**Background**

A firm that rents out robot handling cells needs a two-jaw pneumatic parallel gripper for small, heavy metal parts. Its units move from customer to customer, run in dust and oil mist, and are overhauled in the firm's own workshop. Some customers lose air pressure without warning, and a dropped part can damage a cell. The maker builds automation equipment. It has presses, sheet-metal work, machining, grinding, welding and assembly, and suppliers for mouldings, castings, heat treatment, coatings, extrusions, springs and seals.

**Goals**

- Close with 630 N at each jaw at 6 bar, on the finger pads.
- Carry 6.4 kg by friction close to the pads, and 4.5 kg with 50 mm fingers, at a friction of 0.1 and a safety of 2.
- Keep hold of 1.5 kg close to the pads for as long as the air is off.
- Move each jaw 4 mm, both together about a fixed centre, at 200 mm/s.
- Let the workshop replace worn jaws without matching them to the body.
- Run 1 million cycles between greasings and 10 million in all.

**Constraints**

- 800 units a year.
- Air at 5 to 8 bar from an outside valve through M5 fittings. The gripper must open fully at 5 bar with 50 mm fingers.
- 5 to 80 °C.
- At most 100 mm along the jaws when open, 50 mm wide and 70 mm high, and 650 g without fingers.
- The robot plates have four M5 screws on 52 × 32 mm and two 4 mm dowels 52 mm apart on the centreline. Side plates have two M5 threads 52 mm apart, 30 mm from the base.
- The fingers have two M5 screw holes 13 mm apart, each with an 8 H7 seat 2.2 mm deep.
- Jaw position must be readable by 4 mm round magnetic switches, or by an M8 inductive switch of 1.5 mm range on a bracket with two M3 screws 8 mm apart.

# The design

**What the grip asks for**

At a friction of 0.1 and a safety of 2, two jaws of 630 N carry 2 × 630 × 0.1 / (2 × 9.81) = 6.4 kg, so force and payload are one requirement. Holding 1.5 kg without air needs 1.5 × 9.81 × 2 / 0.1 = 294 N over both jaws.

Three cases size the parts: 8 bar with the jaws nearly open, 50 mm fingers that tip the jaws, and a part that meets one jaw first.

**Holding on when the air goes**

A check valve could trap air in the cylinder, but the grip would fade as the seals leak, and the brief sets no time limit. A spring that closes the jaws has no such limit. It also helps each powered grip, and it works against opening.

**One piston and a wedge**

Two cylinders along the jaw travel would drive the jaws directly. With the spring's share taken off, each needs about 460 N from air, so a 32 mm bore. That fits, but its axis lies about 24 mm above the guide, so each grip adds 630 N × 24 mm = 15 N·m of tipping. The two pistons would also need a gear to keep them centred.

One upright piston with a double-sided wedge centres the jaws by its shape. T-shaped hooks on the wedge pull the jaws in and push them out. The piston moves 10.3 mm for 4 mm at each jaw: a slope of 21.8° gives 4.12 mm, and play at the hooks takes 0.12 mm.

With friction of 0.1, a newton on the piston gives 1/tan(21.8° + 5.7°) − 0.1 = 1.82 N over both jaws. A ratio of 2 to 1 gives only 1.48, or 535 N a jaw with the same piston and spring. A ratio of 3 to 1 needs 12.4 mm of piston travel, which leaves this spring 1.6 mm from solid.

**Bore and spring settle each other**

A 35 mm bore with a 10 mm rod has 884 mm² on the closing side, which gives 530 N at 6 bar. The spring adds 191 N closed: 721 × 1.82 / 2 = 656 N a jaw, before seal friction and jaw tipping. A 32 mm bore would give 570 N.

The spring has 3 mm wire, is 28.6 mm across, has four active coils and is 47.5 mm long when free. It works between 32 and 21.7 mm, so its force rises to 318 N with the jaws open. At 5 bar the opening side gives 481 N, which leaves 163 N at the end of the stroke. A much stronger spring would use that up.

The wire sees 535 to 890 MPa, so valve-spring wire is used and must be shot peened. The estimated fatigue safety is then about 1.2.

**Fitting the spring into the height**

With a flat floor and a flat piston about 10 mm thick, the gripper would be 30 + 32 + 10 + 3.5 + 3 = 78.5 mm high, over the limit. So the spring starts in a well around the rod's collar and ends in a cup in the piston. The collar stops the piston at opening and is 9.7 mm high: at 10 mm, the same stroke would cost 0.3 mm of height and about 3 N of each jaw's grip.

The housing's height is then 18 mm of jaw guide, 2 of floor, 32 of spring, 2.5 of piston crown with its raised stop, 3.3 of cover and 0.2 of set-back: 58 mm. Jaws and centring sleeves add 3 mm.

The 2 mm floor spans the 22 mm jaw slot. As a clamped strip at 8 bar it sees 0.8 × 22² / (2 × 2²) = 48 MPa from the air; the spring adds to that, and the collar stiffens it.

**Guides that accept any jaw**

Each jaw is a T-section in a 22 × 11 mm slot. With 50 mm fingers, an estimated 525 N acts about 63 mm from the guide's middle, or 33 N·m. Even with the jaws open, at least 29 mm of the bar is in the slot, so its ends press with about 1.1 kN.

The jaws are case-hardened 16MnCr5, ground, and run directly in the hard-anodised housing. The slot is cut 0.03 mm wider for its coat, and 0.05 mm of play remains. Closer play would mean matching jaws to housings, which the workshop must not have to do.

**When one jaw meets the part first**

The whole grip then pushes the wedge sideways, with up to 1025 / tan(21.8° + 5.7°) = 2.0 kN at 8 bar. Two ears on the wedge run in a cross slot of the housing and take it. Above the slot's lips they bear on about 50 mm², which gives 39 MPa. When centred, the piston's lands are 0.1 mm clear of the bore.

The wedge is 16MnCr5 too: turned, milled, hardened and ground. With one jaw alone on the part, its hook pulls with up to 1025 × 1.92 = 2.0 kN at 8 bar, and the hook's 3.6 × 6 mm web carries 91 MPa in tension. Bending adds more: the hooks see an estimated 260 MPa when both jaws share the load, and one jaw alone doubles that to about 520 MPa, whose fatigue safety must be worked out before release and tested.

**Housing, piston and cover**

The housing is milled from 7075-T6 bar, and its cylinder is turned and honed. At 800 a year this needs no casting tool, and guides and cylinder share one piece that takes a hard coat. A 19° ramp leads the seals into the bore.

The piston is turned from the same alloy. It carries a quad ring and a ring magnet for the 4 mm switches, whose grooves run beside the bore. An M6 screw joins it to the rod.

The cover screws in with an M37 × 0.75 thread, because screws round a flange would compete with the mounting holes and air plugs in the base. It stops the piston at closing, so it is turned from stainless 420 bar sold quenched and tempered.

**Air, grease and switches**

M5 ports in front and back share a cross drilling. From there 2.5 mm risers lead to crescent windows at the two ends of the cylinder. Grub screws shut the spare openings. A sunk nipple feeds grooves along the jaws and to the wedge. There is no cable in the unit, and hoses go straight to the front or back.

For the inductive switch, each jaw has a steel trip dog that a screw sets 0 to 6.5 mm deep against a small spring. The switch stands 1 mm over its cam and 2 mm over its shank, either side of the 1.5 mm range. A side screw locks the dog, and slots in the housing's back reach it anywhere in the stroke.

**Going together, and apart again**

1. Plugs, nipple and rod seal go into the housing.
2. The jaws, with their dogs, slide in from the ends.
3. The wedge enters from the jaw side, and its hooks draw the jaws inward.
4. The spring and piston go in from the base. The piston first sits 15.5 mm high on the slack spring, where the M6 × 25 screw already reaches 3.7 mm into the rod. With the jaws held shut, it draws the piston down without a press.
5. Cover, wedge plate, sleeves and label follow.

For the seals on the piston and cover, only the cover and piston come out again. The rod seal and the jaws need the plate and wedge out too.

**Check against the brief**

- **630 N a jaw:** about 639 N estimated at the closed end; to be tested. A 12 mm rod would take off 0.6 × 0.785 × (12² − 10²) × 0.91 = 19 N and fall 2 percent short. Even with the 10 mm rod only 1 percent is left over, which a little more friction would use up, so the grip must be measured, and the bore widened if it falls short.
- **6.4 kg at the pads:** 2 × 639 × 0.1 / 19.6 = 6.5 kg on the same estimate; to be tested.
- **4.5 kg with 50 mm fingers:** 525 × 2 × 0.1 / 19.6 = 5.4 kg estimated; to be tested.
- **1.5 kg without air:** 191 × 1.82 × 0.1 / 19.6 = 1.8 kg, before seal friction and jaw tipping, which could use up the margin; to be tested.
- **4 mm stroke:** met, with 10.3 × 0.4 − 0.12 = 4 mm. The hooks have 0.12 mm of play, because the jaw's T-slot is milled before hardening and not corrected after. With 10 mm of piston stroke the true travel would be 3.9 mm, so the piston moves 0.12 / 0.4 = 0.3 mm more.
- **Common centre:** met by the double-sided wedge, within the play.
- **200 mm/s:** missed at opening. A stroke may take 0.02 s; closing is estimated at 0.012 s and opening at 0.023 s, both to be tested. The 2.5 mm risers must be widened, to a size still to be worked out with the valve and hoses, and moved away from the bore, or their bigger plugs would break into the cover's thread. A one-way throttle at the opening port must then slow the air that leaves on closing, or the piston would hit the cover harder.
- **5 to 8 bar:** 163 N remain for opening at 5 bar. Release with 50 mm fingers is to be tested; longer ones are expected to need 6 bar.
- **Jaw replacement:** 0.05 mm of play is drawn; the tolerances of jaw, slot and coat, still to be set, must together stay within it.
- **Greasing interval and life:** to be tested. The guide is open at its ends, so dirt can enter: wipers must be drawn there unless a test in dust and oil mist shows that none are needed. The spring depends on its peening.
- **5 to 80 °C:** within the usual range of NBR seals; to be tested on the whole unit.
- **Size:** 88 × 42 × 61 mm with the jaws open, within 100 × 50 × 70 mm. Met.
- **Mass:** 580 g, under the limit of 650 g. Met.
- **Robot plates, fingers, fittings and switches:** the mounting sizes are met, with M5 on 52 × 32 mm, dowels and side holes 52 mm apart, side holes 30 mm from the base, finger threads 13 mm apart, sleeves 2 mm proud for the 2.2 mm seats, M5 ports and M3 threads 8 mm apart; the switching points are to be tested. The lower bracket thread runs into a side screw hole and has only 3.4 mm of full depth, so its screw must go in no deeper.
- **800 a year:** bar, sheet and bought parts need no casting or moulding tools; the machine hours for each unit are still to be worked out.

Three hazards stay open. Closing on nothing knocks the piston into the cover, with an estimated 360 MPa there when the fingers weigh 300 g; the cover's life at that stress must be worked out, and its web thickened if it is too short. Venting closes the jaws, so hands must stay clear. And a part over 1.5 kg can fall when the air fails: a pilot-operated check valve at the closing port, not in the model yet, must hold it until it is set down. The cell needs a guard door that stays locked until any part over 1.5 kg is set down, the air is off and the jaws have closed. The firm must be asked for valve and door; its answer isn't in yet.

The wider risers must be worked out and drawn before release, and the door, the check valve and the throttle must be in place before a cell runs; the model that follows still has the 2.5 mm risers.

design.py (build123d, millimetres) builds the pieces and their assembly, and ends with product, the parts list, where each made piece names the folder of its shop programs. Its other words: bodies: what moves as one, the first standing still; joins: how the copies of a body hold; joints: a tree, each at 0 in the pose drawn; holds_by: the pair that keeps a setting, or hand, or load; loose: taken away before the rest moves; stops: copies that meet at the end of a range; loops: pins that close a linkage; followers: pushed along until they touch; springs: their two ends; order: each copy with the way it comes from, and how far; show: about six seconds of the product at work; stands: false if it is held, hung or bolted down; mounted: what a wall, door or bench holds; along: threaded on before the wire is fixed; part_of: the larger machine; yearly: how many are made in a year; spec: the ratings, loads, sizes and flows of such a product; aside: pushed off its place meanwhile; drives: what moves each axis; tools: tool points with their payload.

FILE: design.py
"""Two-jaw pneumatic parallel gripper with a short stroke and a closing spring.

Z is the piston's axis and points to the base, the jaws travel along Y, and the front looks to -X.
Heights named ..._Z are measured from the housing's jaw face, with the jaws closed.
"""
import math
from collections import namedtuple

from build123d import *


# A drilled hole: its drill and depth, the size and depth to which it is tapped or reamed, and its chamfered mouth.
Drilling = namedtuple("Drilling", "drill depth size length mouth", defaults=(0, 0, 0))
PITCH = {2.5: 0.45, 3: 0.5, 5: 0.8, 6: 1.0}
DRILL_ANGLE = 140
EDGE = 0.3  # broken edges and lead-ins
COAT = 0.03  # hard anodising closes a slot or bore by its own thickness: those that run are cut so much wider

# Motion
JAW_STROKE = 4
PISTON_STROKE = 10.3  # 0.3 of it takes up the play of the wedge's hooks in the jaws
SLOPE = 0.4
JAW_RANGE = SLOPE * PISTON_STROKE  # the jaw's stroke and that play
WEDGE_ANGLE = math.degrees(math.atan(SLOPE))

# Housing, outside
LENGTH, WIDTH, HEIGHT = 80, 42, 58
BLOCK_LENGTH, SHOULDER_Z = 64, 26
CORNER_R, FLANK_R, SHOULDER_CHAMFER, SHOULDER_R = 2, 3, 0.5, 0.5
NOTCH_W, NOTCH_Y, NOTCH_Z, NOTCH_LEDGE = 9, 37.5, 20, 0.7  # an M8 inductive switch of 1.5 mm range stops on the ledge, 1 over the dog's cam
GROOVE_X, GROOVE_Y = -19.1, 10  # C-slots for round 4 mm magnetic switches
GROOVE = Drilling(4.2, 38.5, mouth=4.6)
SLIT_W, SLIT_DEPTH, SLIT_END_Z, SLIT_CHAMFER = 3, 2, 18.5, 0.2
LABEL_W, LABEL_H, LABEL_R, LABEL_T, LABEL_Z = 15.5, 12, 2, 0.25, 10.2
LABEL_GAP, LABEL_RECESS = 0.3, 0.3

# Housing, mounting faces
MOUNT_X, MOUNT_Y = 16, 26
MOUNT = Drilling(4.2, 25, 5, 10, 5.3)  # M5 from the base, open to the jaw side for M4 screws
MOUNT_CBORE_D, MOUNT_CBORE_DEPTH = 7.5, 34  # for ISO 4762 M4 heads
DOWEL = Drilling(3.8, 7, 4, 6, 4.2)  # 4 H7 for ISO 8734 dowels
SIDE_Z, SIDE_CBORE_D, SIDE_CHAMFER = 28, 9.5, 0.15  # for ISO 4762 M5 screws
SIDE_HOLE_D, SIDE_CBORE_DEPTH = 5.5, 22
BACK_DOWEL_Y = 18
BRACKET_X, BRACKET_Z = 6, (38.5, 30.5)
BRACKET = Drilling(2.5, 6.8, 3, 6, 3.2)  # M3 for the switch's bracket; the lower meets the side screw's hole 3.4 deep

# Housing, air and grease ways: port A at -Y closes, port B at +Y opens
PORT_Y, PORT_Z = 20, 38
PORT = Drilling(4.2, 8, 5, 6.6, 5.3)  # M5 air port
AIRWAY_D = 3
HOSELESS_X, RISER_X = 12.5, 5
BASE_PORT = Drilling(2.5, HEIGHT - PORT_Z, 3, 5.5, 3.2)  # M3
CLOSING_RISER = BASE_PORT._replace(depth=28.3)
WINDOW_D, WINDOW_REACH, WINDOW_H = 16, 20.5, 1.5  # crescents that join the risers to the bore
CLOSING_WINDOW_Z, OPENING_WINDOW_Z = 30, 49
WINDOW_RELIEF, WINDOW_RAMP = 0.3, 0.8  # the piston's seal clears the opening window's edges on its way in
PLUG_SINK, HOSELESS_SINK = 0.4, 0.6
BASE_PLUG_L, BACK_PLUG_L = 4, 5  # grub screws set in thread sealant
NIPPLE_Y, NIPPLE_Z, NIPPLE_SINK = 15, 13, 0.2
NIPPLE_HEAD_D, NIPPLE_SEAT_D = 5, 5.2
NIPPLE_HEAD_H, NIPPLE_SHANK_L, NIPPLE_BARB = 2, 4, 0.04
GREASE_WAY = Drilling(3.3, 12, 3.5, 11)  # 3.5 H7 for a drive-in funnel nipple
GREASE_GROOVE_W, GREASE_GROOVE_DEPTH, GREASE_GROOVE_R = 2, 0.8, 10  # from the nipple to the wedge and along both jaws

# Jaw guide
BAR_W, BAR_H, SLOT_Z, NECK_SLOT_W = 22, 11, 18, 12
LIP_Z, LIP_CHAMFER = SLOT_Z - BAR_H, 0.4
ROOF_Z = SLOT_Z + COAT / 2
GUIDE_PLAY = 0.05  # of jaws, wedge and rod in the coated housing; any jaw fits any housing
CHANNEL_Y, CHANNEL_Z = 26, 19.3  # room for the trip dog in the slot's roof
WELL_W, WELL_L, WELL_R = 14, 16, 3.2  # room for the wedge's core between the lips
CROSS_SLOT_W, CROSS_SLOT_L, CROSS_SLOT_R = 6, 35.4, 2.6  # guides the wedge's ears, against a part that meets one jaw first
KEY_SLOT_W = 4  # in the back: a 3 mm bit reaches the dogs' locking screws anywhere in the stroke

# Cylinder
BORE_D = 35
FLOOR_Z, BORE_LEAD = 29.7, (0.45, 1.3)  # the ramp's mouth is 35.9, for seals that stand at 35.45
ROD_BORE_D, COLLAR_D = 10, 18
SPRING_WELL_D, SPRING_WELL_Z, SPRING_WELL_R = 34.4, 20, 2  # the radius at the collar's foot centres the spring
ROD_GLAND_D, ROD_GLAND_W, ROD_GLAND_Z = 13.4, 2.6, 24
ROD_SEAL = (9.5, 2)  # O-ring, bore and cord
THREAD_RELIEF_D, THREAD_RELIEF_W = 37.2, 1.5

# Cover
COVER_D, COVER_SINK = 37, 0.2  # set back from the base, so that the gripper stands on its housing
COVER_PITCH, COVER_THREAD_L, COVER_H, COVER_WEB = 0.75, 4, 7.3, 3.3  # M37 x 0.75 at 15 Nm; three turns engage
COVER_SPIGOT_D, COVER_RECESS_D = BORE_D - 0.06, 31.8
COVER_GLAND_D, COVER_GLAND_W, COVER_LAND = 33.4, 1.5, 0.6
COVER_SEAL = (33, 1)  # O-ring
WRENCH_D, WRENCH_PITCH, WRENCH_DEPTH, WRENCH_ANGLE = 3, 22, 2.3, -40
COVER_Z = HEIGHT - COVER_SINK
COVER_SEAT_Z = COVER_Z - COVER_THREAD_L

# Piston, from the face of its hub
PISTON_Z = FLOOR_Z + PISTON_STROKE
PISTON_H = COVER_Z - COVER_WEB - PISTON_Z
PISTON_D, SKIRT_START, SKIRT_END = BORE_D - 0.2, 1, 9.5
DOME_D, STOP_D, STOP_H = 31.2, 17, 0.3
HUB_D, CUP_D, CUP_DEPTH, PILOT_DEPTH = COLLAR_D, 29.4, 12, 8.5  # the spring swells by 0.35 in the cup
HUB_GLAND_D, HUB_GLAND_W, HUB_GLAND_AT = 11.5, 1.4, 0.8
HUB_SEAL = (9.5, 1)  # O-ring on the rod's end, which shuts the way along the screw
PISTON_GLAND_D, PISTON_GLAND_W, PISTON_GLAND_AT = 31.9, 2.3, 5.7  # 13% squeeze
QUAD_CORD = 1.78  # quad ring AS568-026
MAGNET_OD, MAGNET_ID, MAGNET_H, GLUE_GAP = 34.5, 31.5, 3, 0.05
PISTON_SCREW_L, PISTON_SCREW_SINK, PISTON_HOLE_D = 25, 0.2, 6.6  # M6 at 10 Nm; four turns hold while the spring is slack

# Closing spring: 191 N closed and 318 N open, 535 to 890 MPa with the coil's curvature; its ends are ground, and it stays 3.7 clear of solid.
# It must be shot peened, which gives it a safety of about 1.2 for millions of strokes.
SPRING_OD, SPRING_WIRE, SPRING_COILS, SPRING_FREE = 28.6, 3, 4, 47.5
SPRING_FITTED = PISTON_Z + CUP_DEPTH - SPRING_WELL_Z

# Plate over the wedge
PLATE_W, PLATE_L, PLATE_R, PLATE_T = 36, 26, 4, 2
PLATE_RECESS, PLATE_GAP, PLATE_HOLE_D = 1.2, 0.3, 2.9
PLATE_SCREW_X, PLATE_SCREW_Y, PLATE_SCREW_L = 13, 8, 6
PLATE_THREAD = Drilling(2.05, 5.8, 2.5, 5, 2.7)  # M2.5

# Wedge, from its tip
STEP_Z = PLATE_RECESS + 0.3
WEDGE_Z = STEP_Z + PISTON_STROKE
HEAD_H, HEAD_W, HOOK_W, WEB_W, WEB_R = 6, 12.6, 8, 3.6, 0.5
EAR_D, EAR_W = 31, CROSS_SLOT_W - GUIDE_PLAY
CORE_Y, HOOK_IN_Y, HOOK_OUT_Y = 3.8, 7.4, 10.6  # the three slopes where they meet the tip
HOOK_PLAY = 0.06  # a side: the jaw's T-slot is milled to size before hardening, where a wire would erode it after
HOOK_SIDE_GAP, CORE_GAP = 0.2, 0.3
HOOK_END_Y = 12.7  # the hook's corner is cut back to lead it into the jaw
ROD_D, ROD_LEAD = ROD_BORE_D - GUIDE_PLAY, (0.4, 1)
ROD_RELIEF_D, ROD_RELIEF_W = 9.5, 1.5
ROD_THREAD = Drilling(5, 23, 6, 21, 6.4)  # M6
WEDGE_H = PISTON_Z + PILOT_DEPTH - WEDGE_Z

# Jaw, from the outer end of its finger pad
JAW_PROUD, NECK_W = 1, 11.6
JAW_L, PAD_L, JAW_LEAD = 39, 26.5, 0.5
JAW_W = BAR_W - GUIDE_PLAY
JAW_STEP = JAW_PROUD + STEP_Z
JAW_SHOULDER = JAW_PROUD + LIP_Z + GUIDE_PLAY / 2
JAW_H = JAW_PROUD + SLOT_Z - GUIDE_PLAY / 2
FINGER_Y = (7.5, 20.5)
FINGER_THREAD = Drilling(4.2, 9.6, 5, 8.3)  # M5
SLEEVE_SEAT_D, SLEEVE_SEAT_DEPTH = 8, 2.5  # 8 H7
SEAT_RELIEF_D, SEAT_RELIEF_W = 8.3, 0.6  # run-out for the grinding wheel
SLEEVE_D, SLEEVE_BORE, SLEEVE_H = SLEEVE_SEAT_D - 0.01, 5.3, 4.5  # 8 h7, for the jaw's seat and the finger's
MOUTH_W = WEB_W + 2 * (WEB_R + 0.1)  # between the lips of the T-slot
POCKET_W, POCKET_CHAMFER, DOG_AXIS = 8, 0.2, 15.5
POCKET_DEPTH = 15.5
DOG_THREAD = Drilling(2.5, 11, 3, 10)  # M3
LOCK_Y, LOCK_AT, LOCK_L = 7.4, 16, 6  # 0.1 Nm; it bears on the dog at every setting
LOCK_THREAD = Drilling(2.5, 9.5, 3, 8.5, 3.2)  # M3 in both cheeks, so that one jaw serves both ends with its screw to the back
KEY_SLOT_Y, KEY_SLOT_Z = LENGTH / 2 - LOCK_Y + JAW_STROKE / 2, LOCK_AT - JAW_PROUD

# Trip dog, from its outer face. Set 0 to 2.5 deep, its cam is under the switch when the jaws are closed, and leaves it after that
# much travel. Set deeper, it arrives there on the way out: at 6, after 3.5 of travel, which reports the jaws open.
DOG_W, DOG_TOP, DOG_SET, DOG_CAM_L = 7.8, 4.5, 0.7, 2.5
DOG_CBORE_D, DOG_CBORE_DEPTH, DOG_CHAMFER = 6, 4, 0.2
DOG_L, DOG_SHANK_TOP, DOG_HOLE_D, DOG_SCREW_L = 9, 3.5, 3.4, 14
DOG_CUP_D, DOG_CUP_AT = 5, 5.5  # seat of the spring
DOG_SPRING_OD, DOG_SPRING_WIRE, DOG_SPRING_COILS, DOG_SPRING_FREE = 4.7, 0.4, 5, 12.5
DOG_SPRING_FITTED = POCKET_DEPTH - DOG_SET - DOG_CUP_AT

# Bought screws by thread: head diameter, head height, key
CAP_HEAD = {3: (5.5, 3, 2.5)}  # ISO 4762
SUNK_HEAD = {2.5: (5.6, 1.55, 1.5), 6: (13.44, 3.72, 4)}  # ISO 10642
GRUB_KEY = {3: 1.5, 5: 2.5}  # ISO 4026

LIFT = JAW_PROUD + SLEEVE_H - SLEEVE_SEAT_DEPTH  # the jaw face over the floor
SIDES = (-1, 1)
FROM_BELOW = (Align.CENTER, Align.CENTER, Align.MIN)
FRONT = Plane((-WIDTH / 2, 0, 0), x_dir=(0, -1, 0), z_dir=(-1, 0, 0))
BACK = Plane.YZ.offset(WIDTH / 2)
BASE = Plane.XY.offset(HEIGHT)


def drill_point(d):
    return d / 2 / math.tan(math.radians(DRILL_ANGLE / 2))


def half_section(*corners):
    """Half the section of a round shape about Z, from its (radius, z) corners."""
    with BuildSketch(Plane.XZ) as section:
        Polygon(*corners, align=None)
    return section.sketch


def drilled(hole):
    """The room of a Drilling that goes down from the origin."""
    top = (hole.size or hole.drill) / 2
    corners = [(0, 0), (hole.mouth / 2, 0), (top, top - hole.mouth / 2)] if hole.mouth else [(0, 0), (top, 0)]
    if hole.size:
        corners += [(top, -hole.length), (hole.drill / 2, -hole.length)]
    corners += [(hole.drill / 2, -hole.depth), (0, -hole.depth - drill_point(hole.drill))]
    with BuildPart() as room:
        revolve(half_section(*corners), Axis.Z)
    return room.part


def window_centre(side):
    """Centre of the crescent that joins the riser on that side to the bore."""
    way = Vector(RISER_X, side * PORT_Y).normalized() * (WINDOW_REACH - WINDOW_D / 2)
    return way.X, way.Y


def window_relief():
    """The (radius, z) corners of the ramped ring in which the opening window lies."""
    bore, top = (BORE_D + COAT) / 2, OPENING_WINDOW_Z + WINDOW_H
    return [(bore, OPENING_WINDOW_Z - WINDOW_RAMP), (bore + WINDOW_RELIEF, OPENING_WINDOW_Z), (bore + WINDOW_RELIEF, top), (bore, top + WINDOW_RAMP)]


def jaw_slope(wedge_y, z):
    """Where the wedge's slope that starts at wedge_y lies in the jaw, at the jaw's height z."""
    return LENGTH / 2 - wedge_y - SLOPE * (z - JAW_PROUD - WEDGE_Z)


def make_housing():
    with BuildPart() as housing:
        # Cylinder block
        with Locations((0, 0, SHOULDER_Z - SHOULDER_CHAMFER)):
            Box(WIDTH, BLOCK_LENGTH, HEIGHT - SHOULDER_Z + SHOULDER_CHAMFER, align=FROM_BELOW)
        chamfer(housing.edges().filter_by_position(Axis.Z, SHOULDER_Z, HEIGHT), EDGE)

        # Guide block, with a chamfered shoulder and rounded flanks
        with BuildSketch():
            RectangleRounded(WIDTH, LENGTH, CORNER_R)
        extrude(amount=SHOULDER_Z - SHOULDER_CHAMFER)
        with BuildSketch(Plane.XY.offset(SHOULDER_Z - SHOULDER_CHAMFER)):
            RectangleRounded(WIDTH, LENGTH, CORNER_R)
        extrude(amount=SHOULDER_CHAMFER, taper=45)
        with BuildSketch(Plane.YZ):
            with Locations((0, SHOULDER_Z)):
                Rectangle(BLOCK_LENGTH + 2 * SHOULDER_R, 2 * SHOULDER_R)
            with Locations((0, SHOULDER_Z + SHOULDER_R)), GridLocations(BLOCK_LENGTH + 2 * SHOULDER_R, 1, 2, 1):
                Circle(SHOULDER_R, mode=Mode.SUBTRACT)
        extrude(amount=WIDTH / 2 - SHOULDER_CHAMFER, both=True)
        with BuildSketch(Plane.XZ) as flanks:
            Rectangle(WIDTH, HEIGHT, align=(Align.CENTER, Align.MIN))
            fillet(flanks.vertices().group_by(Axis.Y)[0], FLANK_R)
        extrude(amount=LENGTH, both=True, mode=Mode.INTERSECT)
        with BuildSketch(Plane.YZ):
            with GridLocations(LENGTH, 1, 2, 1):
                RegularPolygon(SHOULDER_CHAMFER, 4)
        extrude(amount=WIDTH, both=True, mode=Mode.SUBTRACT)

        # T-slot, with the trip dogs' channels and the switch notches at its ends
        with BuildSketch(Plane.XZ):
            Rectangle(NECK_SLOT_W, SLOT_Z, align=(Align.CENTER, Align.MIN))
            with Locations((0, LIP_Z - COAT / 2)):
                Rectangle(BAR_W + COAT, BAR_H + COAT, align=(Align.CENTER, Align.MIN))
                with GridLocations(NECK_SLOT_W, 1, 2, 1):
                    RegularPolygon(LIP_CHAMFER, 4)
        extrude(amount=LENGTH, both=True, mode=Mode.SUBTRACT)
        for inner_y, width, bottom, top in (
            (CHANNEL_Y, NOTCH_W, SLOT_Z, CHANNEL_Z),
            (NOTCH_Y, NOTCH_W - 2 * NOTCH_LEDGE, CHANNEL_Z, NOTCH_Z),
            (NOTCH_Y, NOTCH_W, NOTCH_Z, SHOULDER_Z),
        ):
            with BuildSketch(Plane.XY.offset(bottom)):
                with GridLocations(1, LENGTH, 1, 2):
                    SlotCenterToCenter(LENGTH - 2 * inner_y, width, rotation=90)
            extrude(amount=top - bottom, mode=Mode.SUBTRACT)
        for s in SIDES:
            with BuildSketch(Plane.XY.offset(SHOULDER_Z)):
                with Locations((0, s * LENGTH / 2)):
                    SlotCenterToCenter(LENGTH - 2 * NOTCH_Y, NOTCH_W + 2 * EDGE, rotation=90)
            extrude(amount=-2 * EDGE, taper=45, mode=Mode.SUBTRACT)
        with BuildSketch(BACK):
            with Locations((-KEY_SLOT_Y, KEY_SLOT_Z), (KEY_SLOT_Y, KEY_SLOT_Z)):
                SlotCenterToCenter(JAW_STROKE, KEY_SLOT_W)
        extrude(amount=-WIDTH / 2, mode=Mode.SUBTRACT)

        # Well and guide for the wedge, and the seat of the plate that covers them
        with BuildSketch():
            RectangleRounded(WELL_W, WELL_L, WELL_R)
            RectangleRounded(CROSS_SLOT_L, CROSS_SLOT_W + COAT, CROSS_SLOT_R)
        extrude(amount=ROOF_Z, mode=Mode.SUBTRACT)
        with BuildSketch(Plane.YZ):
            with Locations((0, PLATE_RECESS)), GridLocations(CROSS_SLOT_W + COAT, 1, 2, 1):
                RegularPolygon(EDGE, 4)
        extrude(amount=CROSS_SLOT_L / 2 - CROSS_SLOT_R, both=True, mode=Mode.SUBTRACT)
        with BuildSketch():
            RectangleRounded(PLATE_W + 2 * PLATE_GAP, PLATE_L + 2 * PLATE_GAP, PLATE_R + PLATE_GAP)
        extrude(amount=PLATE_RECESS, mode=Mode.SUBTRACT)
        with Locations(-Plane.XY.offset(PLATE_RECESS)), GridLocations(2 * PLATE_SCREW_X, 2 * PLATE_SCREW_Y, 2, 2):
            add(drilled(PLATE_THREAD), mode=Mode.SUBTRACT)

        # Cylinder: rod bore and gland, spring well, bore, and the cover's thread
        rod, gland, collar, well = (d / 2 for d in (ROD_BORE_D + COAT, ROD_GLAND_D, COLLAR_D, SPRING_WELL_D))
        bore, thread, relief = (d / 2 for d in (BORE_D + COAT, COVER_D, THREAD_RELIEF_D))
        revolve(half_section(
            (0, ROOF_Z), (rod + EDGE, ROOF_Z), (rod, ROOF_Z + EDGE),
            (rod, ROD_GLAND_Z), (gland, ROD_GLAND_Z), (gland, ROD_GLAND_Z + ROD_GLAND_W), (rod, ROD_GLAND_Z + ROD_GLAND_W),
            (rod, FLOOR_Z - EDGE), (rod + EDGE, FLOOR_Z),
            (collar - EDGE, FLOOR_Z), (collar, FLOOR_Z - EDGE), (collar, SPRING_WELL_Z), (well, SPRING_WELL_Z), (well, FLOOR_Z),
            (bore, FLOOR_Z), *window_relief(), (bore, COVER_SEAT_Z - BORE_LEAD[1]), (bore + BORE_LEAD[0], COVER_SEAT_Z),
            (relief, COVER_SEAT_Z), (relief, COVER_SEAT_Z + THREAD_RELIEF_W), (thread, COVER_SEAT_Z + THREAD_RELIEF_W),
            (thread, HEIGHT - EDGE), (thread + EDGE, HEIGHT), (0, HEIGHT),
        ), Axis.Z, mode=Mode.SUBTRACT)
        fillet(housing.edges(Select.LAST).filter_by_position(Axis.Z, SPRING_WELL_Z - EDGE, SPRING_WELL_Z + EDGE).filter_by(GeomType.CIRCLE), SPRING_WELL_R)

        # Mounting holes
        with GridLocations(2 * MOUNT_X, 2 * MOUNT_Y, 2, 2):
            Cylinder(MOUNT_CBORE_D / 2, MOUNT_CBORE_DEPTH, align=FROM_BELOW, mode=Mode.SUBTRACT)
        with Locations(BASE):
            with GridLocations(2 * MOUNT_X, 2 * MOUNT_Y, 2, 2):
                add(drilled(MOUNT), mode=Mode.SUBTRACT)
            with GridLocations(1, 2 * MOUNT_Y, 1, 2):
                add(drilled(DOWEL), mode=Mode.SUBTRACT)
        with Locations(FRONT), Locations((-MOUNT_Y, SIDE_Z), (MOUNT_Y, SIDE_Z)):
            CounterBoreHole(SIDE_HOLE_D / 2, SIDE_CBORE_D / 2, SIDE_CBORE_DEPTH, WIDTH)
            CounterSinkHole(SIDE_CBORE_D / 2, SIDE_CBORE_D / 2 + SIDE_CHAMFER, EDGE, 90)
        with Locations(BACK), Locations((-MOUNT_Y, SIDE_Z), (MOUNT_Y, SIDE_Z)):
            CounterSinkHole(SIDE_HOLE_D / 2, SIDE_HOLE_D / 2 + EDGE, 2 * EDGE, 90)
        with Locations(BACK), Locations((-BACK_DOWEL_Y, SIDE_Z), (BACK_DOWEL_Y, SIDE_Z)):
            add(drilled(DOWEL), mode=Mode.SUBTRACT)
        for z in BRACKET_Z:
            with Locations(*(Plane((BRACKET_X, s * BLOCK_LENGTH / 2, z), z_dir=(0, s, 0)) for s in SIDES)):
                add(drilled(BRACKET), mode=Mode.SUBTRACT)

        # Air ways: front and back ports on a cross drilling, hoseless ports, risers and their windows
        with Locations(FRONT, BACK), Locations((-PORT_Y, PORT_Z), (PORT_Y, PORT_Z)):
            add(drilled(PORT), mode=Mode.SUBTRACT)
        with Locations(FRONT), Locations((-PORT_Y, PORT_Z), (PORT_Y, PORT_Z)):
            Hole(AIRWAY_D / 2, WIDTH)
        with Locations(BASE):
            with Locations((HOSELESS_X, -PORT_Y), (HOSELESS_X, PORT_Y), (RISER_X, PORT_Y)):
                add(drilled(BASE_PORT), mode=Mode.SUBTRACT)
            with Locations((RISER_X, -PORT_Y)):
                add(drilled(CLOSING_RISER), mode=Mode.SUBTRACT)
        with Locations((*window_centre(-1), CLOSING_WINDOW_Z), (*window_centre(1), OPENING_WINDOW_Z)):
            Cylinder(WINDOW_D / 2, WINDOW_H, align=FROM_BELOW, mode=Mode.SUBTRACT)

        # Sensor grooves
        with Locations(BASE), Locations((GROOVE_X, -GROOVE_Y), (GROOVE_X, GROOVE_Y)):
            add(drilled(GROOVE), mode=Mode.SUBTRACT)
        slit_length = 2 * (HEIGHT - SLIT_END_Z)
        with BuildSketch(FRONT):
            with Locations((-GROOVE_Y, HEIGHT), (GROOVE_Y, HEIGHT)):
                SlotOverall(slit_length, SLIT_W, rotation=90)
        extrude(amount=-SLIT_DEPTH, mode=Mode.SUBTRACT)
        with BuildSketch(FRONT):
            with Locations((-GROOVE_Y, HEIGHT), (GROOVE_Y, HEIGHT)):
                SlotOverall(slit_length + 2 * SLIT_CHAMFER, SLIT_W + 2 * SLIT_CHAMFER, rotation=90)
        extrude(amount=-2 * SLIT_CHAMFER, taper=45, mode=Mode.SUBTRACT)

        # Grease way, its grooves in the T-slot's walls, and the label recess
        with BuildSketch(Plane.XY.offset(NIPPLE_Z)):
            RectangleRounded(BAR_W + 2 * GREASE_GROOVE_DEPTH, 2 * (NIPPLE_Y + GREASE_GROOVE_R), GREASE_GROOVE_R)
        extrude(amount=GREASE_GROOVE_W / 2, both=True, mode=Mode.SUBTRACT)
        with Locations(FRONT), Locations((-NIPPLE_Y, NIPPLE_Z)):
            CounterBoreHole(GREASE_WAY.size / 2, NIPPLE_SEAT_D / 2, NIPPLE_SINK + NIPPLE_HEAD_H, GREASE_WAY.length)
        with BuildSketch(FRONT):
            with Locations((0, LABEL_Z)):
                RectangleRounded(LABEL_W + 2 * LABEL_GAP, LABEL_H + 2 * LABEL_GAP, LABEL_R + LABEL_GAP)
        extrude(amount=-LABEL_RECESS, mode=Mode.SUBTRACT)
    return housing.part


def jaw_band(inner, outer):
    """Side view of the jaw between two of the wedge's slopes."""
    with BuildSketch(Plane.YZ) as band:
        Polygon((jaw_slope(outer, 0), 0), (jaw_slope(inner, 0), 0),
                (jaw_slope(inner, JAW_H), JAW_H), (jaw_slope(outer, JAW_H), JAW_H), align=None)
    return band.sketch


def make_jaw():
    with BuildPart() as jaw:
        # T-section, stepped to pass under the plate
        with BuildSketch(Plane.XZ):
            Rectangle(NECK_W, JAW_H, align=(Align.CENTER, Align.MIN))
            with Locations((0, JAW_SHOULDER)):
                Rectangle(JAW_W, JAW_H - JAW_SHOULDER, align=(Align.CENTER, Align.MIN))
        extrude(amount=-JAW_L)
        chamfer(jaw.edges().group_by(Axis.Z)[0].sort_by(Axis.Y)[0], EDGE)
        with Locations((0, PAD_L, 0)):
            Box(BAR_W, JAW_L, JAW_STEP, align=(Align.CENTER, Align.MIN, Align.MIN), mode=Mode.SUBTRACT)

        # Slanted inner end, its lead-in, and the T-slot for the wedge's hook
        extrude(jaw_band(-JAW_L, CORE_Y + CORE_GAP), BAR_W, both=True, mode=Mode.SUBTRACT)
        slant = jaw.faces().filter_by(lambda f: f.normal_at().Y > 0.5 and f.normal_at().Z > 0.1)[0]
        chamfer([e for e in slant.edges() if abs(e.center().X) > JAW_W / 2 - EDGE], JAW_LEAD)
        extrude(jaw_band(0, HOOK_OUT_Y), MOUTH_W / 2, both=True, mode=Mode.SUBTRACT)
        extrude(jaw_band(HOOK_IN_Y - HOOK_PLAY, HOOK_OUT_Y + HOOK_PLAY), HOOK_W / 2 + HOOK_SIDE_GAP, both=True, mode=Mode.SUBTRACT)

        # Finger threads under the seats of the centring sleeves
        seat = SLEEVE_SEAT_D / 2
        with Locations(*((0, y, 0) for y in FINGER_Y)):
            Cylinder(seat, SLEEVE_SEAT_DEPTH, align=FROM_BELOW, mode=Mode.SUBTRACT)
            Cone(seat + EDGE, seat, EDGE, align=FROM_BELOW, mode=Mode.SUBTRACT)
            add(drilled(FINGER_THREAD), rotation=(180, 0, 0), mode=Mode.SUBTRACT)
            with Locations((0, 0, SLEEVE_SEAT_DEPTH - SEAT_RELIEF_W)):
                Cylinder(SEAT_RELIEF_D / 2, SEAT_RELIEF_W, align=FROM_BELOW, mode=Mode.SUBTRACT)

        # Pocket for the trip dog, its adjusting thread and its locking threads
        with BuildSketch(Plane.XZ):
            with Locations((0, DOG_AXIS + POCKET_W)):
                SlotCenterToCenter(2 * POCKET_W, POCKET_W, rotation=90)
        extrude(amount=-POCKET_DEPTH, mode=Mode.SUBTRACT)
        with BuildSketch(Plane.XZ):
            with Locations((0, DOG_AXIS + POCKET_W)):
                SlotCenterToCenter(2 * POCKET_W, POCKET_W + 2 * POCKET_CHAMFER, rotation=90)
        extrude(amount=-2 * POCKET_CHAMFER, taper=45, mode=Mode.SUBTRACT)
        with Locations(Plane((0, POCKET_DEPTH, DOG_AXIS), z_dir=(0, -1, 0))):
            add(drilled(DOG_THREAD), mode=Mode.SUBTRACT)
        with Locations(*(Plane((s * JAW_W / 2, LOCK_Y, LOCK_AT), z_dir=(s, 0, 0)) for s in SIDES)):
            add(drilled(LOCK_THREAD), mode=Mode.SUBTRACT)
    return jaw.part


def wedge_band(inner, outer):
    """Side view of the wedge's head between two slopes, on both sides of the axis."""
    rise = SLOPE * HEAD_H
    with BuildSketch(Plane.YZ) as band:
        Polygon((-outer, 0), (outer, 0), (outer + rise, HEAD_H), (-outer - rise, HEAD_H), align=None)
        if inner:
            Polygon((-inner, 0), (inner, 0), (inner + rise, HEAD_H), (-inner - rise, HEAD_H), align=None, mode=Mode.SUBTRACT)
    return band.sketch


def make_wedge():
    with BuildPart() as wedge:
        # Head: the core, and a web with a T-shaped hook on each side
        extrude(wedge_band(0, CORE_Y), HEAD_W / 2, both=True)
        extrude(wedge_band(0, HOOK_IN_Y), WEB_W / 2, both=True)
        extrude(wedge_band(HOOK_IN_Y, HOOK_OUT_Y), HOOK_W / 2, both=True)
        roots = wedge.edges().filter_by(lambda e: math.isclose(abs(e.center().X), WEB_W / 2) and e.length > HEAD_H)
        fillet(roots, WEB_R)
        Box(HEAD_W, 2 * HOOK_END_Y, HEAD_H, align=FROM_BELOW, mode=Mode.INTERSECT)

        # Ears, which run in the housing's cross slot
        with BuildSketch():
            Circle(EAR_D / 2)
            Rectangle(2 * EAR_D, EAR_W, mode=Mode.INTERSECT)
        extrude(amount=HEAD_H)
        roots = wedge.edges().filter_by(Axis.Z).filter_by(lambda e: math.isclose(abs(e.center().X), HEAD_W / 2))
        fillet(roots, WEB_R)

        # Rod, with a grinding relief and a lead-in for its seal
        rod, relief = ROD_D / 2, ROD_RELIEF_D / 2
        revolve(half_section(
            (0, HEAD_H), (relief, HEAD_H), (relief, HEAD_H + ROD_RELIEF_W), (rod, HEAD_H + ROD_RELIEF_W),
            (rod, WEDGE_H - ROD_LEAD[1]), (rod - ROD_LEAD[0], WEDGE_H), (0, WEDGE_H),
        ), Axis.Z)
        with Locations((0, 0, WEDGE_H)):
            add(drilled(ROD_THREAD), mode=Mode.SUBTRACT)
    return wedge.part


def make_piston():
    outer, gland, dome, pilot = PISTON_D / 2, PISTON_GLAND_D / 2, DOME_D / 2, ROD_BORE_D / 2
    spigot, ledge = MAGNET_ID / 2 - GLUE_GAP, SKIRT_START + MAGNET_H
    crown = PISTON_H - STOP_H
    sink = SUNK_HEAD[6][0] / 2 + PISTON_SCREW_SINK
    with BuildPart() as piston:
        revolve(half_section(
            (0, PILOT_DEPTH), (pilot, PILOT_DEPTH), (pilot, EDGE), (pilot + EDGE, 0), (HUB_D / 2, 0),
            (HUB_D / 2, CUP_DEPTH), (CUP_D / 2, CUP_DEPTH), (CUP_D / 2, SKIRT_START + EDGE), (CUP_D / 2 + EDGE, SKIRT_START),
            (spigot - EDGE, SKIRT_START), (spigot, SKIRT_START + EDGE), (spigot, ledge), (outer - EDGE, ledge), (outer, ledge + EDGE),
            (outer, PISTON_GLAND_AT), (gland, PISTON_GLAND_AT), (gland, PISTON_GLAND_AT + PISTON_GLAND_W),
            (outer, PISTON_GLAND_AT + PISTON_GLAND_W), (outer, SKIRT_END - EDGE), (outer - EDGE, SKIRT_END),
            (dome, SKIRT_END), (dome, crown - EDGE), (dome - EDGE, crown), (STOP_D / 2 + STOP_H, crown), (STOP_D / 2, PISTON_H), (0, PISTON_H),
        ), Axis.Z)
        with Locations((0, 0, HUB_GLAND_AT)):
            Cylinder(HUB_GLAND_D / 2, HUB_GLAND_W, align=FROM_BELOW, mode=Mode.SUBTRACT)
        with Locations((0, 0, PISTON_H)):
            CounterSinkHole(PISTON_HOLE_D / 2, sink, PISTON_H, 90)
    return piston.part


def make_cover():
    thread, spigot, gland, recess = (d / 2 for d in (COVER_D, COVER_SPIGOT_D, COVER_GLAND_D, COVER_RECESS_D))
    groove = COVER_LAND - COVER_H
    with BuildPart() as cover:
        revolve(half_section(
            (0, 0), (0, -COVER_WEB), (recess, -COVER_WEB), (recess, -COVER_H),
            (spigot - EDGE, -COVER_H), (spigot, EDGE - COVER_H),
            (spigot, groove), (gland, groove), (gland, groove + COVER_GLAND_W), (spigot, groove + COVER_GLAND_W),
            (spigot, -COVER_THREAD_L), (thread - EDGE, -COVER_THREAD_L), (thread, EDGE - COVER_THREAD_L),
            (thread, -EDGE), (thread - EDGE, 0),
        ), Axis.Z)
        with PolarLocations(WRENCH_PITCH / 2, 2):
            Hole(WRENCH_D / 2, WRENCH_DEPTH)
    return cover.part


def make_plate():
    with BuildPart() as plate:
        with BuildSketch():
            RectangleRounded(PLATE_W, PLATE_L, PLATE_R)
        extrude(amount=PLATE_T)
        with Locations((0, 0, PLATE_T)), GridLocations(2 * PLATE_SCREW_X, 2 * PLATE_SCREW_Y, 2, 2):
            CounterSinkHole(PLATE_HOLE_D / 2, SUNK_HEAD[2.5][0] / 2, PLATE_T, 90)
    return plate.part


def make_trip_dog():
    with BuildPart() as dog:
        with BuildSketch():
            Circle(DOG_W / 2)
            Rectangle(DOG_W, DOG_TOP, align=(Align.CENTER, Align.MIN))
        extrude(amount=-DOG_L)
        chamfer(dog.edges().group_by(Axis.Z)[-1], DOG_CHAMFER)
        with Locations((0, DOG_SHANK_TOP, -DOG_CAM_L)):
            Box(DOG_W, DOG_TOP, DOG_L, align=(Align.CENTER, Align.MIN, Align.MAX), mode=Mode.SUBTRACT)
        CounterBoreHole(DOG_HOLE_D / 2, DOG_CBORE_D / 2, DOG_CBORE_DEPTH, DOG_L)
        with Locations((0, 0, -DOG_L)):
            Cylinder(DOG_CUP_D / 2, DOG_L - DOG_CUP_AT, align=FROM_BELOW, mode=Mode.SUBTRACT)
    return dog.part


def make_centring_sleeve():
    with BuildPart() as sleeve:
        Cylinder(SLEEVE_D / 2, SLEEVE_H, align=FROM_BELOW)
        chamfer(sleeve.edges().filter_by(GeomType.CIRCLE), EDGE)
        Hole(SLEEVE_BORE / 2)
    return sleeve.part


def make_label():
    with BuildPart() as label:
        with BuildSketch():
            RectangleRounded(LABEL_W, LABEL_H, LABEL_R)
        extrude(amount=LABEL_T)
    return label.part


def ring(outer, inner, height):
    with BuildPart() as tube:
        Cylinder(outer / 2, height, align=FROM_BELOW)
        Hole(inner / 2)
    return tube.part


def make_closing_spring():
    return ring(SPRING_OD, SPRING_OD - 2 * SPRING_WIRE, SPRING_FITTED)


def make_dog_spring():
    return ring(DOG_SPRING_OD, DOG_SPRING_OD - 2 * DOG_SPRING_WIRE, DOG_SPRING_FITTED)


def make_magnet():
    return ring(MAGNET_OD, MAGNET_ID, MAGNET_H)


def make_o_ring(bore, cord):
    with BuildPart() as seal:
        Torus((bore + cord) / 2, cord / 2)
    return seal.part


def make_quad_ring():
    """As it lies stretched in the piston's groove."""
    lobe = QUAD_CORD / 4.5
    with BuildPart() as seal:
        with BuildSketch(Plane.XZ):
            with Locations(((PISTON_GLAND_D + BORE_D) / 4, 0)):
                Rectangle(QUAD_CORD - lobe, QUAD_CORD - lobe)
                with GridLocations(QUAD_CORD - 2 * lobe, QUAD_CORD - 2 * lobe, 2, 2):
                    Circle(lobe)
        revolve(axis=Axis.Z)
    return seal.part


def hex_socket(key, top, depth):
    with BuildPart() as socket:
        with BuildSketch(Plane.XY.offset(top)):
            RegularPolygon(key / 2, 6, major_radius=False)
        extrude(amount=-depth)
    return socket.part


def screw_tip(d, length):
    lead = 0.6 * PITCH[d]
    return (d / 2, lead - length), (d / 2 - lead, -length), (0, -length)


def make_cap_screw(d, length):
    head, height, key = CAP_HEAD[d]
    with BuildPart() as screw:
        revolve(half_section((0, height), (head / 2 - EDGE, height), (head / 2, height - EDGE), (head / 2, 0), (d / 2, 0),
                             *screw_tip(d, length)), Axis.Z)
        add(hex_socket(key, height, 0.55 * height), mode=Mode.SUBTRACT)
    return screw.part


def make_sunk_screw(d, length):
    head, height, key = SUNK_HEAD[d]
    with BuildPart() as screw:
        revolve(half_section((0, 0), (head / 2, 0), (d / 2, -height), *screw_tip(d, length)), Axis.Z)
        add(hex_socket(key, 0, 0.7 * height), mode=Mode.SUBTRACT)
    return screw.part


def make_grub_screw(d, length):
    with BuildPart() as screw:
        revolve(half_section((0, 0), (d / 2, 0), *screw_tip(d, length)), Axis.Z)
        add(hex_socket(GRUB_KEY[d], 0, 0.4 * d), mode=Mode.SUBTRACT)
    return screw.part


def make_grease_nipple():
    head, shank, throat = NIPPLE_HEAD_D / 2, GREASE_WAY.size / 2, 0.7
    end = -NIPPLE_HEAD_H - NIPPLE_SHANK_L
    barbs = [(r, -NIPPLE_HEAD_H - z) for z in range(1, NIPPLE_SHANK_L) for r in (shank - NIPPLE_BARB, shank + NIPPLE_BARB)]
    with BuildPart() as nipple:
        revolve(half_section(
            (throat, -1.2), (1.8, 0), (head - EDGE, 0), (head, -EDGE), (head, -NIPPLE_HEAD_H), (shank, -NIPPLE_HEAD_H),
            *barbs, (shank, end + EDGE), (shank - EDGE, end), (throat, end),
        ), Axis.Z)
        with Locations((0, 0, -1.8)):
            Sphere(0.9)
    return nipple.part


def up(x, y, z):
    """A place measured from the middle of the housing's jaw face."""
    return [x, y, LIFT + z]

if __name__ == "__main__":
    jaw, dog, dog_spring, sleeve = make_jaw(), make_trip_dog(), make_dog_spring(), make_centring_sleeve()
    dog_screw, lock_screw = make_cap_screw(3, DOG_SCREW_L), make_grub_screw(3, LOCK_L)
    base_plug, back_plug = make_grub_screw(3, BASE_PLUG_L), make_grub_screw(5, BACK_PLUG_L)
    plate_screw = make_sunk_screw(2.5, PLATE_SCREW_L)

    body = Pos(0, 0, LIFT)
    piston = body * Pos(0, 0, PISTON_Z)
    front = body * FRONT.location
    plate = body * Pos(0, 0, PLATE_RECESS) * Rot(180, 0, 0)
    jaws = [body * Rot(0, 0, turn) * Pos(0, -LENGTH / 2, -JAW_PROUD) for turn in (0, 180)]
    dogs = [at * Pos(0, DOG_SET, DOG_AXIS) * Rot(90, 0, 0) for at in jaws]

    assembly = Compound(children=[
        body * make_housing(),  # Housing-1
        body * Pos(0, 0, COVER_Z) * Rot(0, 0, WRENCH_ANGLE) * make_cover(),  # Cover-1
        body * Pos(0, 0, COVER_Z - COVER_H + COVER_LAND + COVER_GLAND_W / 2) * make_o_ring(*COVER_SEAL),  # Cover seal-1
        body * Pos(0, 0, ROD_GLAND_Z + ROD_GLAND_W / 2) * make_o_ring(*ROD_SEAL),  # Rod seal-1
        body * Pos(0, 0, SPRING_WELL_Z) * make_closing_spring(),  # Closing spring-1
        body * Pos(0, 0, WEDGE_Z) * make_wedge(),  # Wedge-1
        piston * make_piston(),  # Piston-1
        piston * Pos(0, 0, PISTON_GLAND_AT + PISTON_GLAND_W / 2) * make_quad_ring(),  # Piston seal-1
        piston * Pos(0, 0, HUB_GLAND_AT + HUB_GLAND_W / 2) * make_o_ring(*HUB_SEAL),  # Hub seal-1
        piston * Pos(0, 0, SKIRT_START) * make_magnet(),  # Magnet-1
        piston * Pos(0, 0, PISTON_H - PISTON_SCREW_SINK) * make_sunk_screw(6, PISTON_SCREW_L),  # Piston screw-1
        *[at * jaw for at in jaws],  # Jaw
        *[at * dog for at in dogs],  # Trip dog
        *[at * Pos(0, 0, -DOG_CBORE_DEPTH) * dog_screw for at in dogs],  # Dog screw
        *[at * Pos(0, 0, -DOG_CUP_AT - DOG_SPRING_FITTED) * dog_spring for at in dogs],  # Dog spring
        *[body * Pos(DOG_W / 2 + LOCK_L, s * (LENGTH / 2 - LOCK_Y), KEY_SLOT_Z) * Rot(0, 90, 0) * lock_screw for s in SIDES],  # Locking screw
        *[at * Pos(0, y, SLEEVE_SEAT_DEPTH - SLEEVE_H) * sleeve for at in jaws for y in FINGER_Y],  # Centring sleeve
        plate * make_plate(),  # Plate-1
        *[plate * Pos(a * PLATE_SCREW_X, b * PLATE_SCREW_Y, PLATE_T) * plate_screw for a in SIDES for b in SIDES],  # Plate screw
        *[body * Pos(x, s * PORT_Y, HEIGHT - sink) * base_plug for x, sink in ((RISER_X, PLUG_SINK), (HOSELESS_X, HOSELESS_SINK)) for s in SIDES],  # Base plug
        *[body * Pos(WIDTH / 2 - PLUG_SINK, s * PORT_Y, PORT_Z) * Rot(0, 90, 0) * back_plug for s in SIDES],  # Back plug
        front * Pos(-NIPPLE_Y, NIPPLE_Z, -NIPPLE_SINK) * make_grease_nipple(),  # Grease nipple-1
        front * Pos(0, LABEL_Z, -LABEL_RECESS) * make_label(),  # Label-1
    ])


def copies(name, *numbers):
    return [f"{name}-{n}" for n in numbers]


def jaw_unit(n):
    return [f"{name}-{n}" for name in ("Jaw", "Trip dog", "Dog screw", "Dog spring", "Locking screw")]


def jaw_steps(n, side):
    """The jaw on that side, with its trip dog, built on the bench."""
    return {"group": f"jaw {n}", "steps": [
        {"put": [f"Jaw-{n}"]},
        {"put": [f"Dog spring-{n}"], "from": [0, side, 0], "travel": 20},
        {"put": [f"Trip dog-{n}"], "from": [0, side, 0], "travel": 15},
        {"put": [f"Dog screw-{n}"], "from": [0, side, 0], "travel": 25},
        {"put": [f"Locking screw-{n}"], "from": [1, 0, 0], "travel": 12},
    ]}


def dog_place(side, depth):
    """A place on the axis of that side's trip dog, so far in from the jaw's end."""
    return up(0, side * (LENGTH / 2 - depth), DOG_AXIS - JAW_PROUD)


JAWS = ((1, "near jaw", -1), (2, "far jaw", 1))
SLEEVES = [(2 * n - 1 + i, name, side * (LENGTH / 2 - y)) for n, name, side in JAWS for i, y in enumerate(FINGER_Y)]
BASE_PLUGS, BACK_PLUGS, PLATE_SCREWS = copies("Base plug", 1, 2, 3, 4), copies("Back plug", 1, 2), copies("Plate screw", 1, 2, 3, 4)
DOG_RANGE = [round(DOG_SET + DOG_L - POCKET_DEPTH, 1), DOG_SET]
HOOK_MIDDLE = (HOOK_IN_Y + HOOK_OUT_Y) / 2
RATED_BAR, MOST_BAR, JAW_NEWTONS = 6, 8, 630
CLOSING_AREA = math.pi / 4 * (BORE_D**2 - ROD_BORE_D**2)

product = {
    "name": "Two-jaw pneumatic parallel gripper, spring closing",
    "yearly": 800,
    "pieces": {
        "Housing": {"folder": "housing", "material": "aluminium 7075-T6", "finish": "#454b56 hard anodised aluminium",
                    "threads": [{"male": False, "d": COVER_D, "pitch": COVER_PITCH, "from": [0, 0, HEIGHT], "to": [0, 0, COVER_SEAT_Z + THREAD_RELIEF_W]}]},
        # The cover takes the piston's closing knock: its bar is the tempered grade 1.4021 QT800
        "Cover": {"folder": "cover", "material": "stainless steel 420", "finish": "#cfcfc8 stainless steel",
                  "threads": [{"male": True, "d": COVER_D, "pitch": COVER_PITCH, "from": [0, 0, 0], "to": [0, 0, -COVER_THREAD_L]}]},
        "Jaw": {"folder": "jaw", "material": "case-hardening steel 16MnCr5", "finish": "#a9aaa7 ground steel"},
        "Wedge": {"folder": "wedge", "material": "case-hardening steel 16MnCr5", "finish": "steel"},
        "Piston": {"folder": "piston", "material": "aluminium 7075-T6", "finish": "aluminium"},
        "Plate": {"folder": "plate", "material": "stainless steel 304", "finish": "stainless steel"},
        "Trip dog": {"folder": "trip_dog", "material": "free-cutting steel 11SMnPb30", "finish": "nickel"},
        "Centring sleeve": {"folder": "centring_sleeve", "material": "bearing steel 100Cr6", "finish": "steel"},
        # The closing spring's grade is valve-spring wire VDSiCr to EN 10270-2
        "Closing spring": {"folder": "closing_spring", "material": "spring steel", "finish": "steel"},
        "Dog spring": {"folder": "dog_spring", "material": "spring steel", "finish": "steel"},
        "Label": {"folder": "label", "material": "PET", "finish": "#d8dadb plastic"},
        "Piston seal": {"bought": "quad ring 31.47 x 1.78, NBR 70", "material": "rubber NBR", "finish": "black rubber", "grams": 0.4},
        "Rod seal": {"bought": "ORING 9.5x2", "material": "rubber NBR"},
        "Hub seal": {"bought": "ORING 9.5x1", "material": "rubber NBR"},
        "Cover seal": {"bought": "ORING 33x1", "material": "rubber NBR"},
        "Magnet": {"bought": "ring magnet 34.5 x 31.5 x 3, magnetised along, bonded neodymium", "finish": "dark grey plastic", "grams": 2.8},
        "Grease nipple": {"bought": "funnel grease nipple, drive-in, 3.5 mm shank", "material": "brass", "finish": "#b0aa82 brass", "grams": 0.5},
        "Piston screw": {"bought": f"ISO10642 M6x{PISTON_SCREW_L}"},
        "Plate screw": {"bought": f"ISO10642 M2.5x{PLATE_SCREW_L}", "finish": "zinc steel"},
        # The dog's two screws have a polyamide patch to DIN 267-28, so that they can be set and don't shake loose
        "Dog screw": {"bought": f"ISO4762 M3x{DOG_SCREW_L}", "finish": "zinc steel"},
        "Locking screw": {"bought": f"ISO4026 M3x{LOCK_L}"},
        "Base plug": {"bought": f"ISO4026 M3x{BASE_PLUG_L}", "finish": "zinc steel"},
        "Back plug": {"bought": f"ISO4026 M5x{BACK_PLUG_L}", "finish": "zinc steel"},
    },
    "bodies": {
        "housing": ["Housing-1"],
        "piston": ["Piston-1", "Wedge-1", "Piston seal-1", "Hub seal-1", "Magnet-1", "Piston screw-1"],
        **{name: [f"Jaw-{n}", f"Locking screw-{n}"] for n, name, side in JAWS},
        **{f"dog {n}": [f"Trip dog-{n}", f"Dog spring-{n}"] for n, name, side in JAWS},
        **{f"dog screw {n}": [f"Dog screw-{n}"] for n, name, side in JAWS},
        **{f"sleeve {k}": [f"Centring sleeve-{k}"] for k, name, y in SLEEVES},
    },
    "joins": [
        ["Magnet-1", "Piston-1", "glue"],
        ["Label-1", "Housing-1", "glue"],
        ["Grease nipple-1", "Housing-1", "press"],
        # On these threads the glue is a medium threadlocker, which seals the plugs and lets go under a key
        *[[copy, "Housing-1", "glue"] for copy in [*BASE_PLUGS, *BACK_PLUGS, *PLATE_SCREWS, "Cover-1"]],
        ["Piston screw-1", "Wedge-1", "glue"],
    ],
    "joints": [
        {"name": "piston", "type": "slide", "on": "housing", "moves": "piston", "at": up(0, 0, FLOOR_Z), "axis": [0, 0, -1], "range": [0, PISTON_STROKE]},
        *[{"name": name, "type": "slide", "on": "housing", "moves": name, "at": up(0, side * MOUNT_Y, LIP_Z + BAR_H / 2),
           "axis": [0, side, 0], "range": [0, JAW_RANGE]} for n, name, side in JAWS],
        # A screw sets each dog against its spring, from the pocket's floor to the jaw's end; past that it unscrews.
        *[{"name": f"dog screw {n}", "type": "screw", "on": name, "moves": f"dog screw {n}", "at": dog_place(side, POCKET_DEPTH),
           "axis": [0, side, 0], "pitch": PITCH[3], "range": [round(360 * mm / PITCH[3]) for mm in DOG_RANGE]} for n, name, side in JAWS],
        *[{"name": f"dog {n}", "type": "slide", "on": name, "moves": f"dog {n}", "at": dog_place(side, LOCK_Y),
           "axis": [0, side, 0], "range": DOG_RANGE, "holds_by": [f"Locking screw-{n}", f"Trip dog-{n}"]} for n, name, side in JAWS],
        # The sleeves are detachable and stick in their seats with grease. At work they stay there, under the fingers
        *[{"name": f"sleeve {k}", "type": "slide", "on": name, "moves": f"sleeve {k}", "at": up(0, y, 0), "axis": [0, 0, -1],
           "range": [0, SLEEVE_H], "loose": True} for k, name, y in SLEEVES],
    ],
    "stops": [
        {"joint": "piston", "at": 0, "between": ["Piston-1", "Cover-1"]},
        {"joint": "piston", "at": PISTON_STROKE, "between": ["Piston-1", "Housing-1"]},
        *[{"joint": f"dog {n}", "at": DOG_RANGE[0], "between": [f"Trip dog-{n}", f"Jaw-{n}"]} for n, name, side in JAWS],
    ],
    "loops": [{"between": [name, "piston"], "type": "slot", "at": up(0, side * HOOK_MIDDLE, WEDGE_Z), "axis": [1, 0, 0],
               "along": [0, side * SLOPE, 1]} for n, name, side in JAWS],
    "followers": [{"joint": f"dog {n}", "between": [f"Trip dog-{n}", f"Dog screw-{n}"], "toward": 1} for n, name, side in JAWS],
    "springs": [
        {"copy": "Closing spring-1", "from": ["housing", up(0, 0, SPRING_WELL_Z)], "to": ["piston", up(0, 0, PISTON_Z + CUP_DEPTH)]},
        *[{"copy": f"Dog spring-{n}", "from": [name, dog_place(side, POCKET_DEPTH)], "to": [f"dog {n}", dog_place(side, DOG_SET + DOG_CUP_AT)]}
          for n, name, side in JAWS],
    ],
    # Supply: compressed air at 5 to 8 bar from a 5/2 valve outside. Port A feeds the spring's side and closes, port B feeds
    # the cover's side and opens. Venting both lets the spring close the jaws. There is no electric part and no cable.
    # The drive is rated for closing, by air alone; on the cover's side the air gives 577 N and 770 N
    "drives": [{"joint": "piston", "by": ["Housing-1", "Piston-1"], "rated": round(CLOSING_AREA * RATED_BAR / 10),
                "peak": round(CLOSING_AREA * MOST_BAR / 10), "speed": 500}],
    # The payload is an estimate for a friction grip at 6 bar, close to the pads: it falls to 5.4 kg with 50 mm fingers, and the spring
    # alone keeps 1.8 kg. Fingers over 50 mm need 6 bar to let go.
    "tools": [{"on": "Jaw-1", "at": up(0, sum(FINGER_Y) / 2 - LENGTH / 2, -JAW_PROUD), "payload_kg": 6.4}],
    "order": [
        {"put": ["Housing-1"]},
        {"put": BASE_PLUGS, "from": [0, 0, 1], "travel": 10},
        {"put": BACK_PLUGS, "from": [1, 0, 0], "travel": 10},
        {"put": ["Grease nipple-1"], "from": [-1, 0, 0], "travel": 12},
        {"put": ["Rod seal-1"], "from": [0, 0, 1], "travel": 40},
        jaw_steps(1, -1),
        {"put": ["@jaw 1"], "from": [0, -1, 0], "travel": 45},
        jaw_steps(2, 1),
        {"put": ["@jaw 2"], "from": [0, 1, 0], "travel": 45},
        # The jaws stand 6.5 out, and the wedge's hooks enter their slots and draw them in as it goes home.
        {"put": ["Wedge-1"], "from": [0, 0, -1], "travel": 50,
         "aside": {copy: [0, side * HOOK_END_Y, 0] for n, name, side in JAWS for copy in jaw_unit(n)}},
        {"put": ["Closing spring-1"], "from": [0, 0, 1], "travel": 40},
        {"group": "piston", "steps": [
            {"put": ["Piston-1"]},
            {"put": ["Magnet-1"], "from": [0, 0, -1], "travel": 10},
            {"put": ["Hub seal-1"], "from": [0, 0, -1], "travel": 6},
            {"put": ["Piston seal-1"], "from": [0, 0, 1], "travel": 15},
        ]},
        {"put": ["@piston"], "from": [0, 0, 1], "travel": 25},
        {"put": ["Piston screw-1"], "from": [0, 0, 1], "travel": 35},
        {"group": "cover", "steps": [
            {"put": ["Cover-1"]},
            {"put": ["Cover seal-1"], "from": [0, 0, -1], "travel": 8},
        ]},
        # The spring lifts the piston 0.2 past its place; the cover's last turn presses it back
        {"put": ["@cover"], "from": [0, 0, 1], "travel": 12},
        {"put": ["Plate-1"], "from": [0, 0, -1], "travel": 8},
        {"put": PLATE_SCREWS, "from": [0, 0, -1], "travel": 12},
        {"put": copies("Centring sleeve", 1, 2, 3, 4), "from": [0, 0, -1], "travel": 8},
        {"put": ["Label-1"], "from": [-1, 0, 0], "travel": 5},
    ],
    "show": [
        {"move": {"piston": PISTON_STROKE}, "seconds": 1.2},
        {"move": {"piston": PISTON_STROKE / 2}, "seconds": 0.8},
        {"move": {"piston": PISTON_STROKE}, "seconds": 0.8},
        {"move": {"piston": 0}, "seconds": 1.2},
        {"move": {"piston": PISTON_STROKE}, "seconds": 1},
        {"move": {"piston": 0}, "seconds": 1},
    ],
    "stands": False,
    "mounted": ["Housing-1"],
    "part_of": "robot arm",
    "spec": {
        "size": [WIDTH, LENGTH, HEIGHT + LIFT],
        "grams": 580,
        "work": [{"drive": "piston", "by": "fluid", "out": "near jaw", "travel": JAW_STROKE, "newtons": JAW_NEWTONS, "rated": round(CLOSING_AREA * RATED_BAR / 10)}],
        "loads": [{"in": "Housing-1", "bar": MOST_BAR}, {"joint": "near jaw", "newtons": JAW_NEWTONS}, {"joint": "far jaw", "newtons": JAW_NEWTONS}],
        "mates": [["Housing-1", "M5"], ["Jaw-1", "M5"], ["Jaw-2", "M5"]],
        # The risers are the narrowest place on each way; the flat windows behind them have more area.
        "flows": [
            {"of": "air", "bar": MOST_BAR, "in": up(2 - WIDTH / 2, -PORT_Y, PORT_Z), "out": up(0, (SPRING_OD + SPRING_WELL_D) / 4, SPRING_WELL_Z + 3),
             "bore": BASE_PORT.drill},
            {"of": "air", "bar": MOST_BAR, "in": up(2 - WIDTH / 2, PORT_Y, PORT_Z), "out": up(0, -(DOME_D + BORE_D) / 4, PISTON_Z + SKIRT_END + 0.5),
             "bore": BASE_PORT.drill},
        ],
    },
}
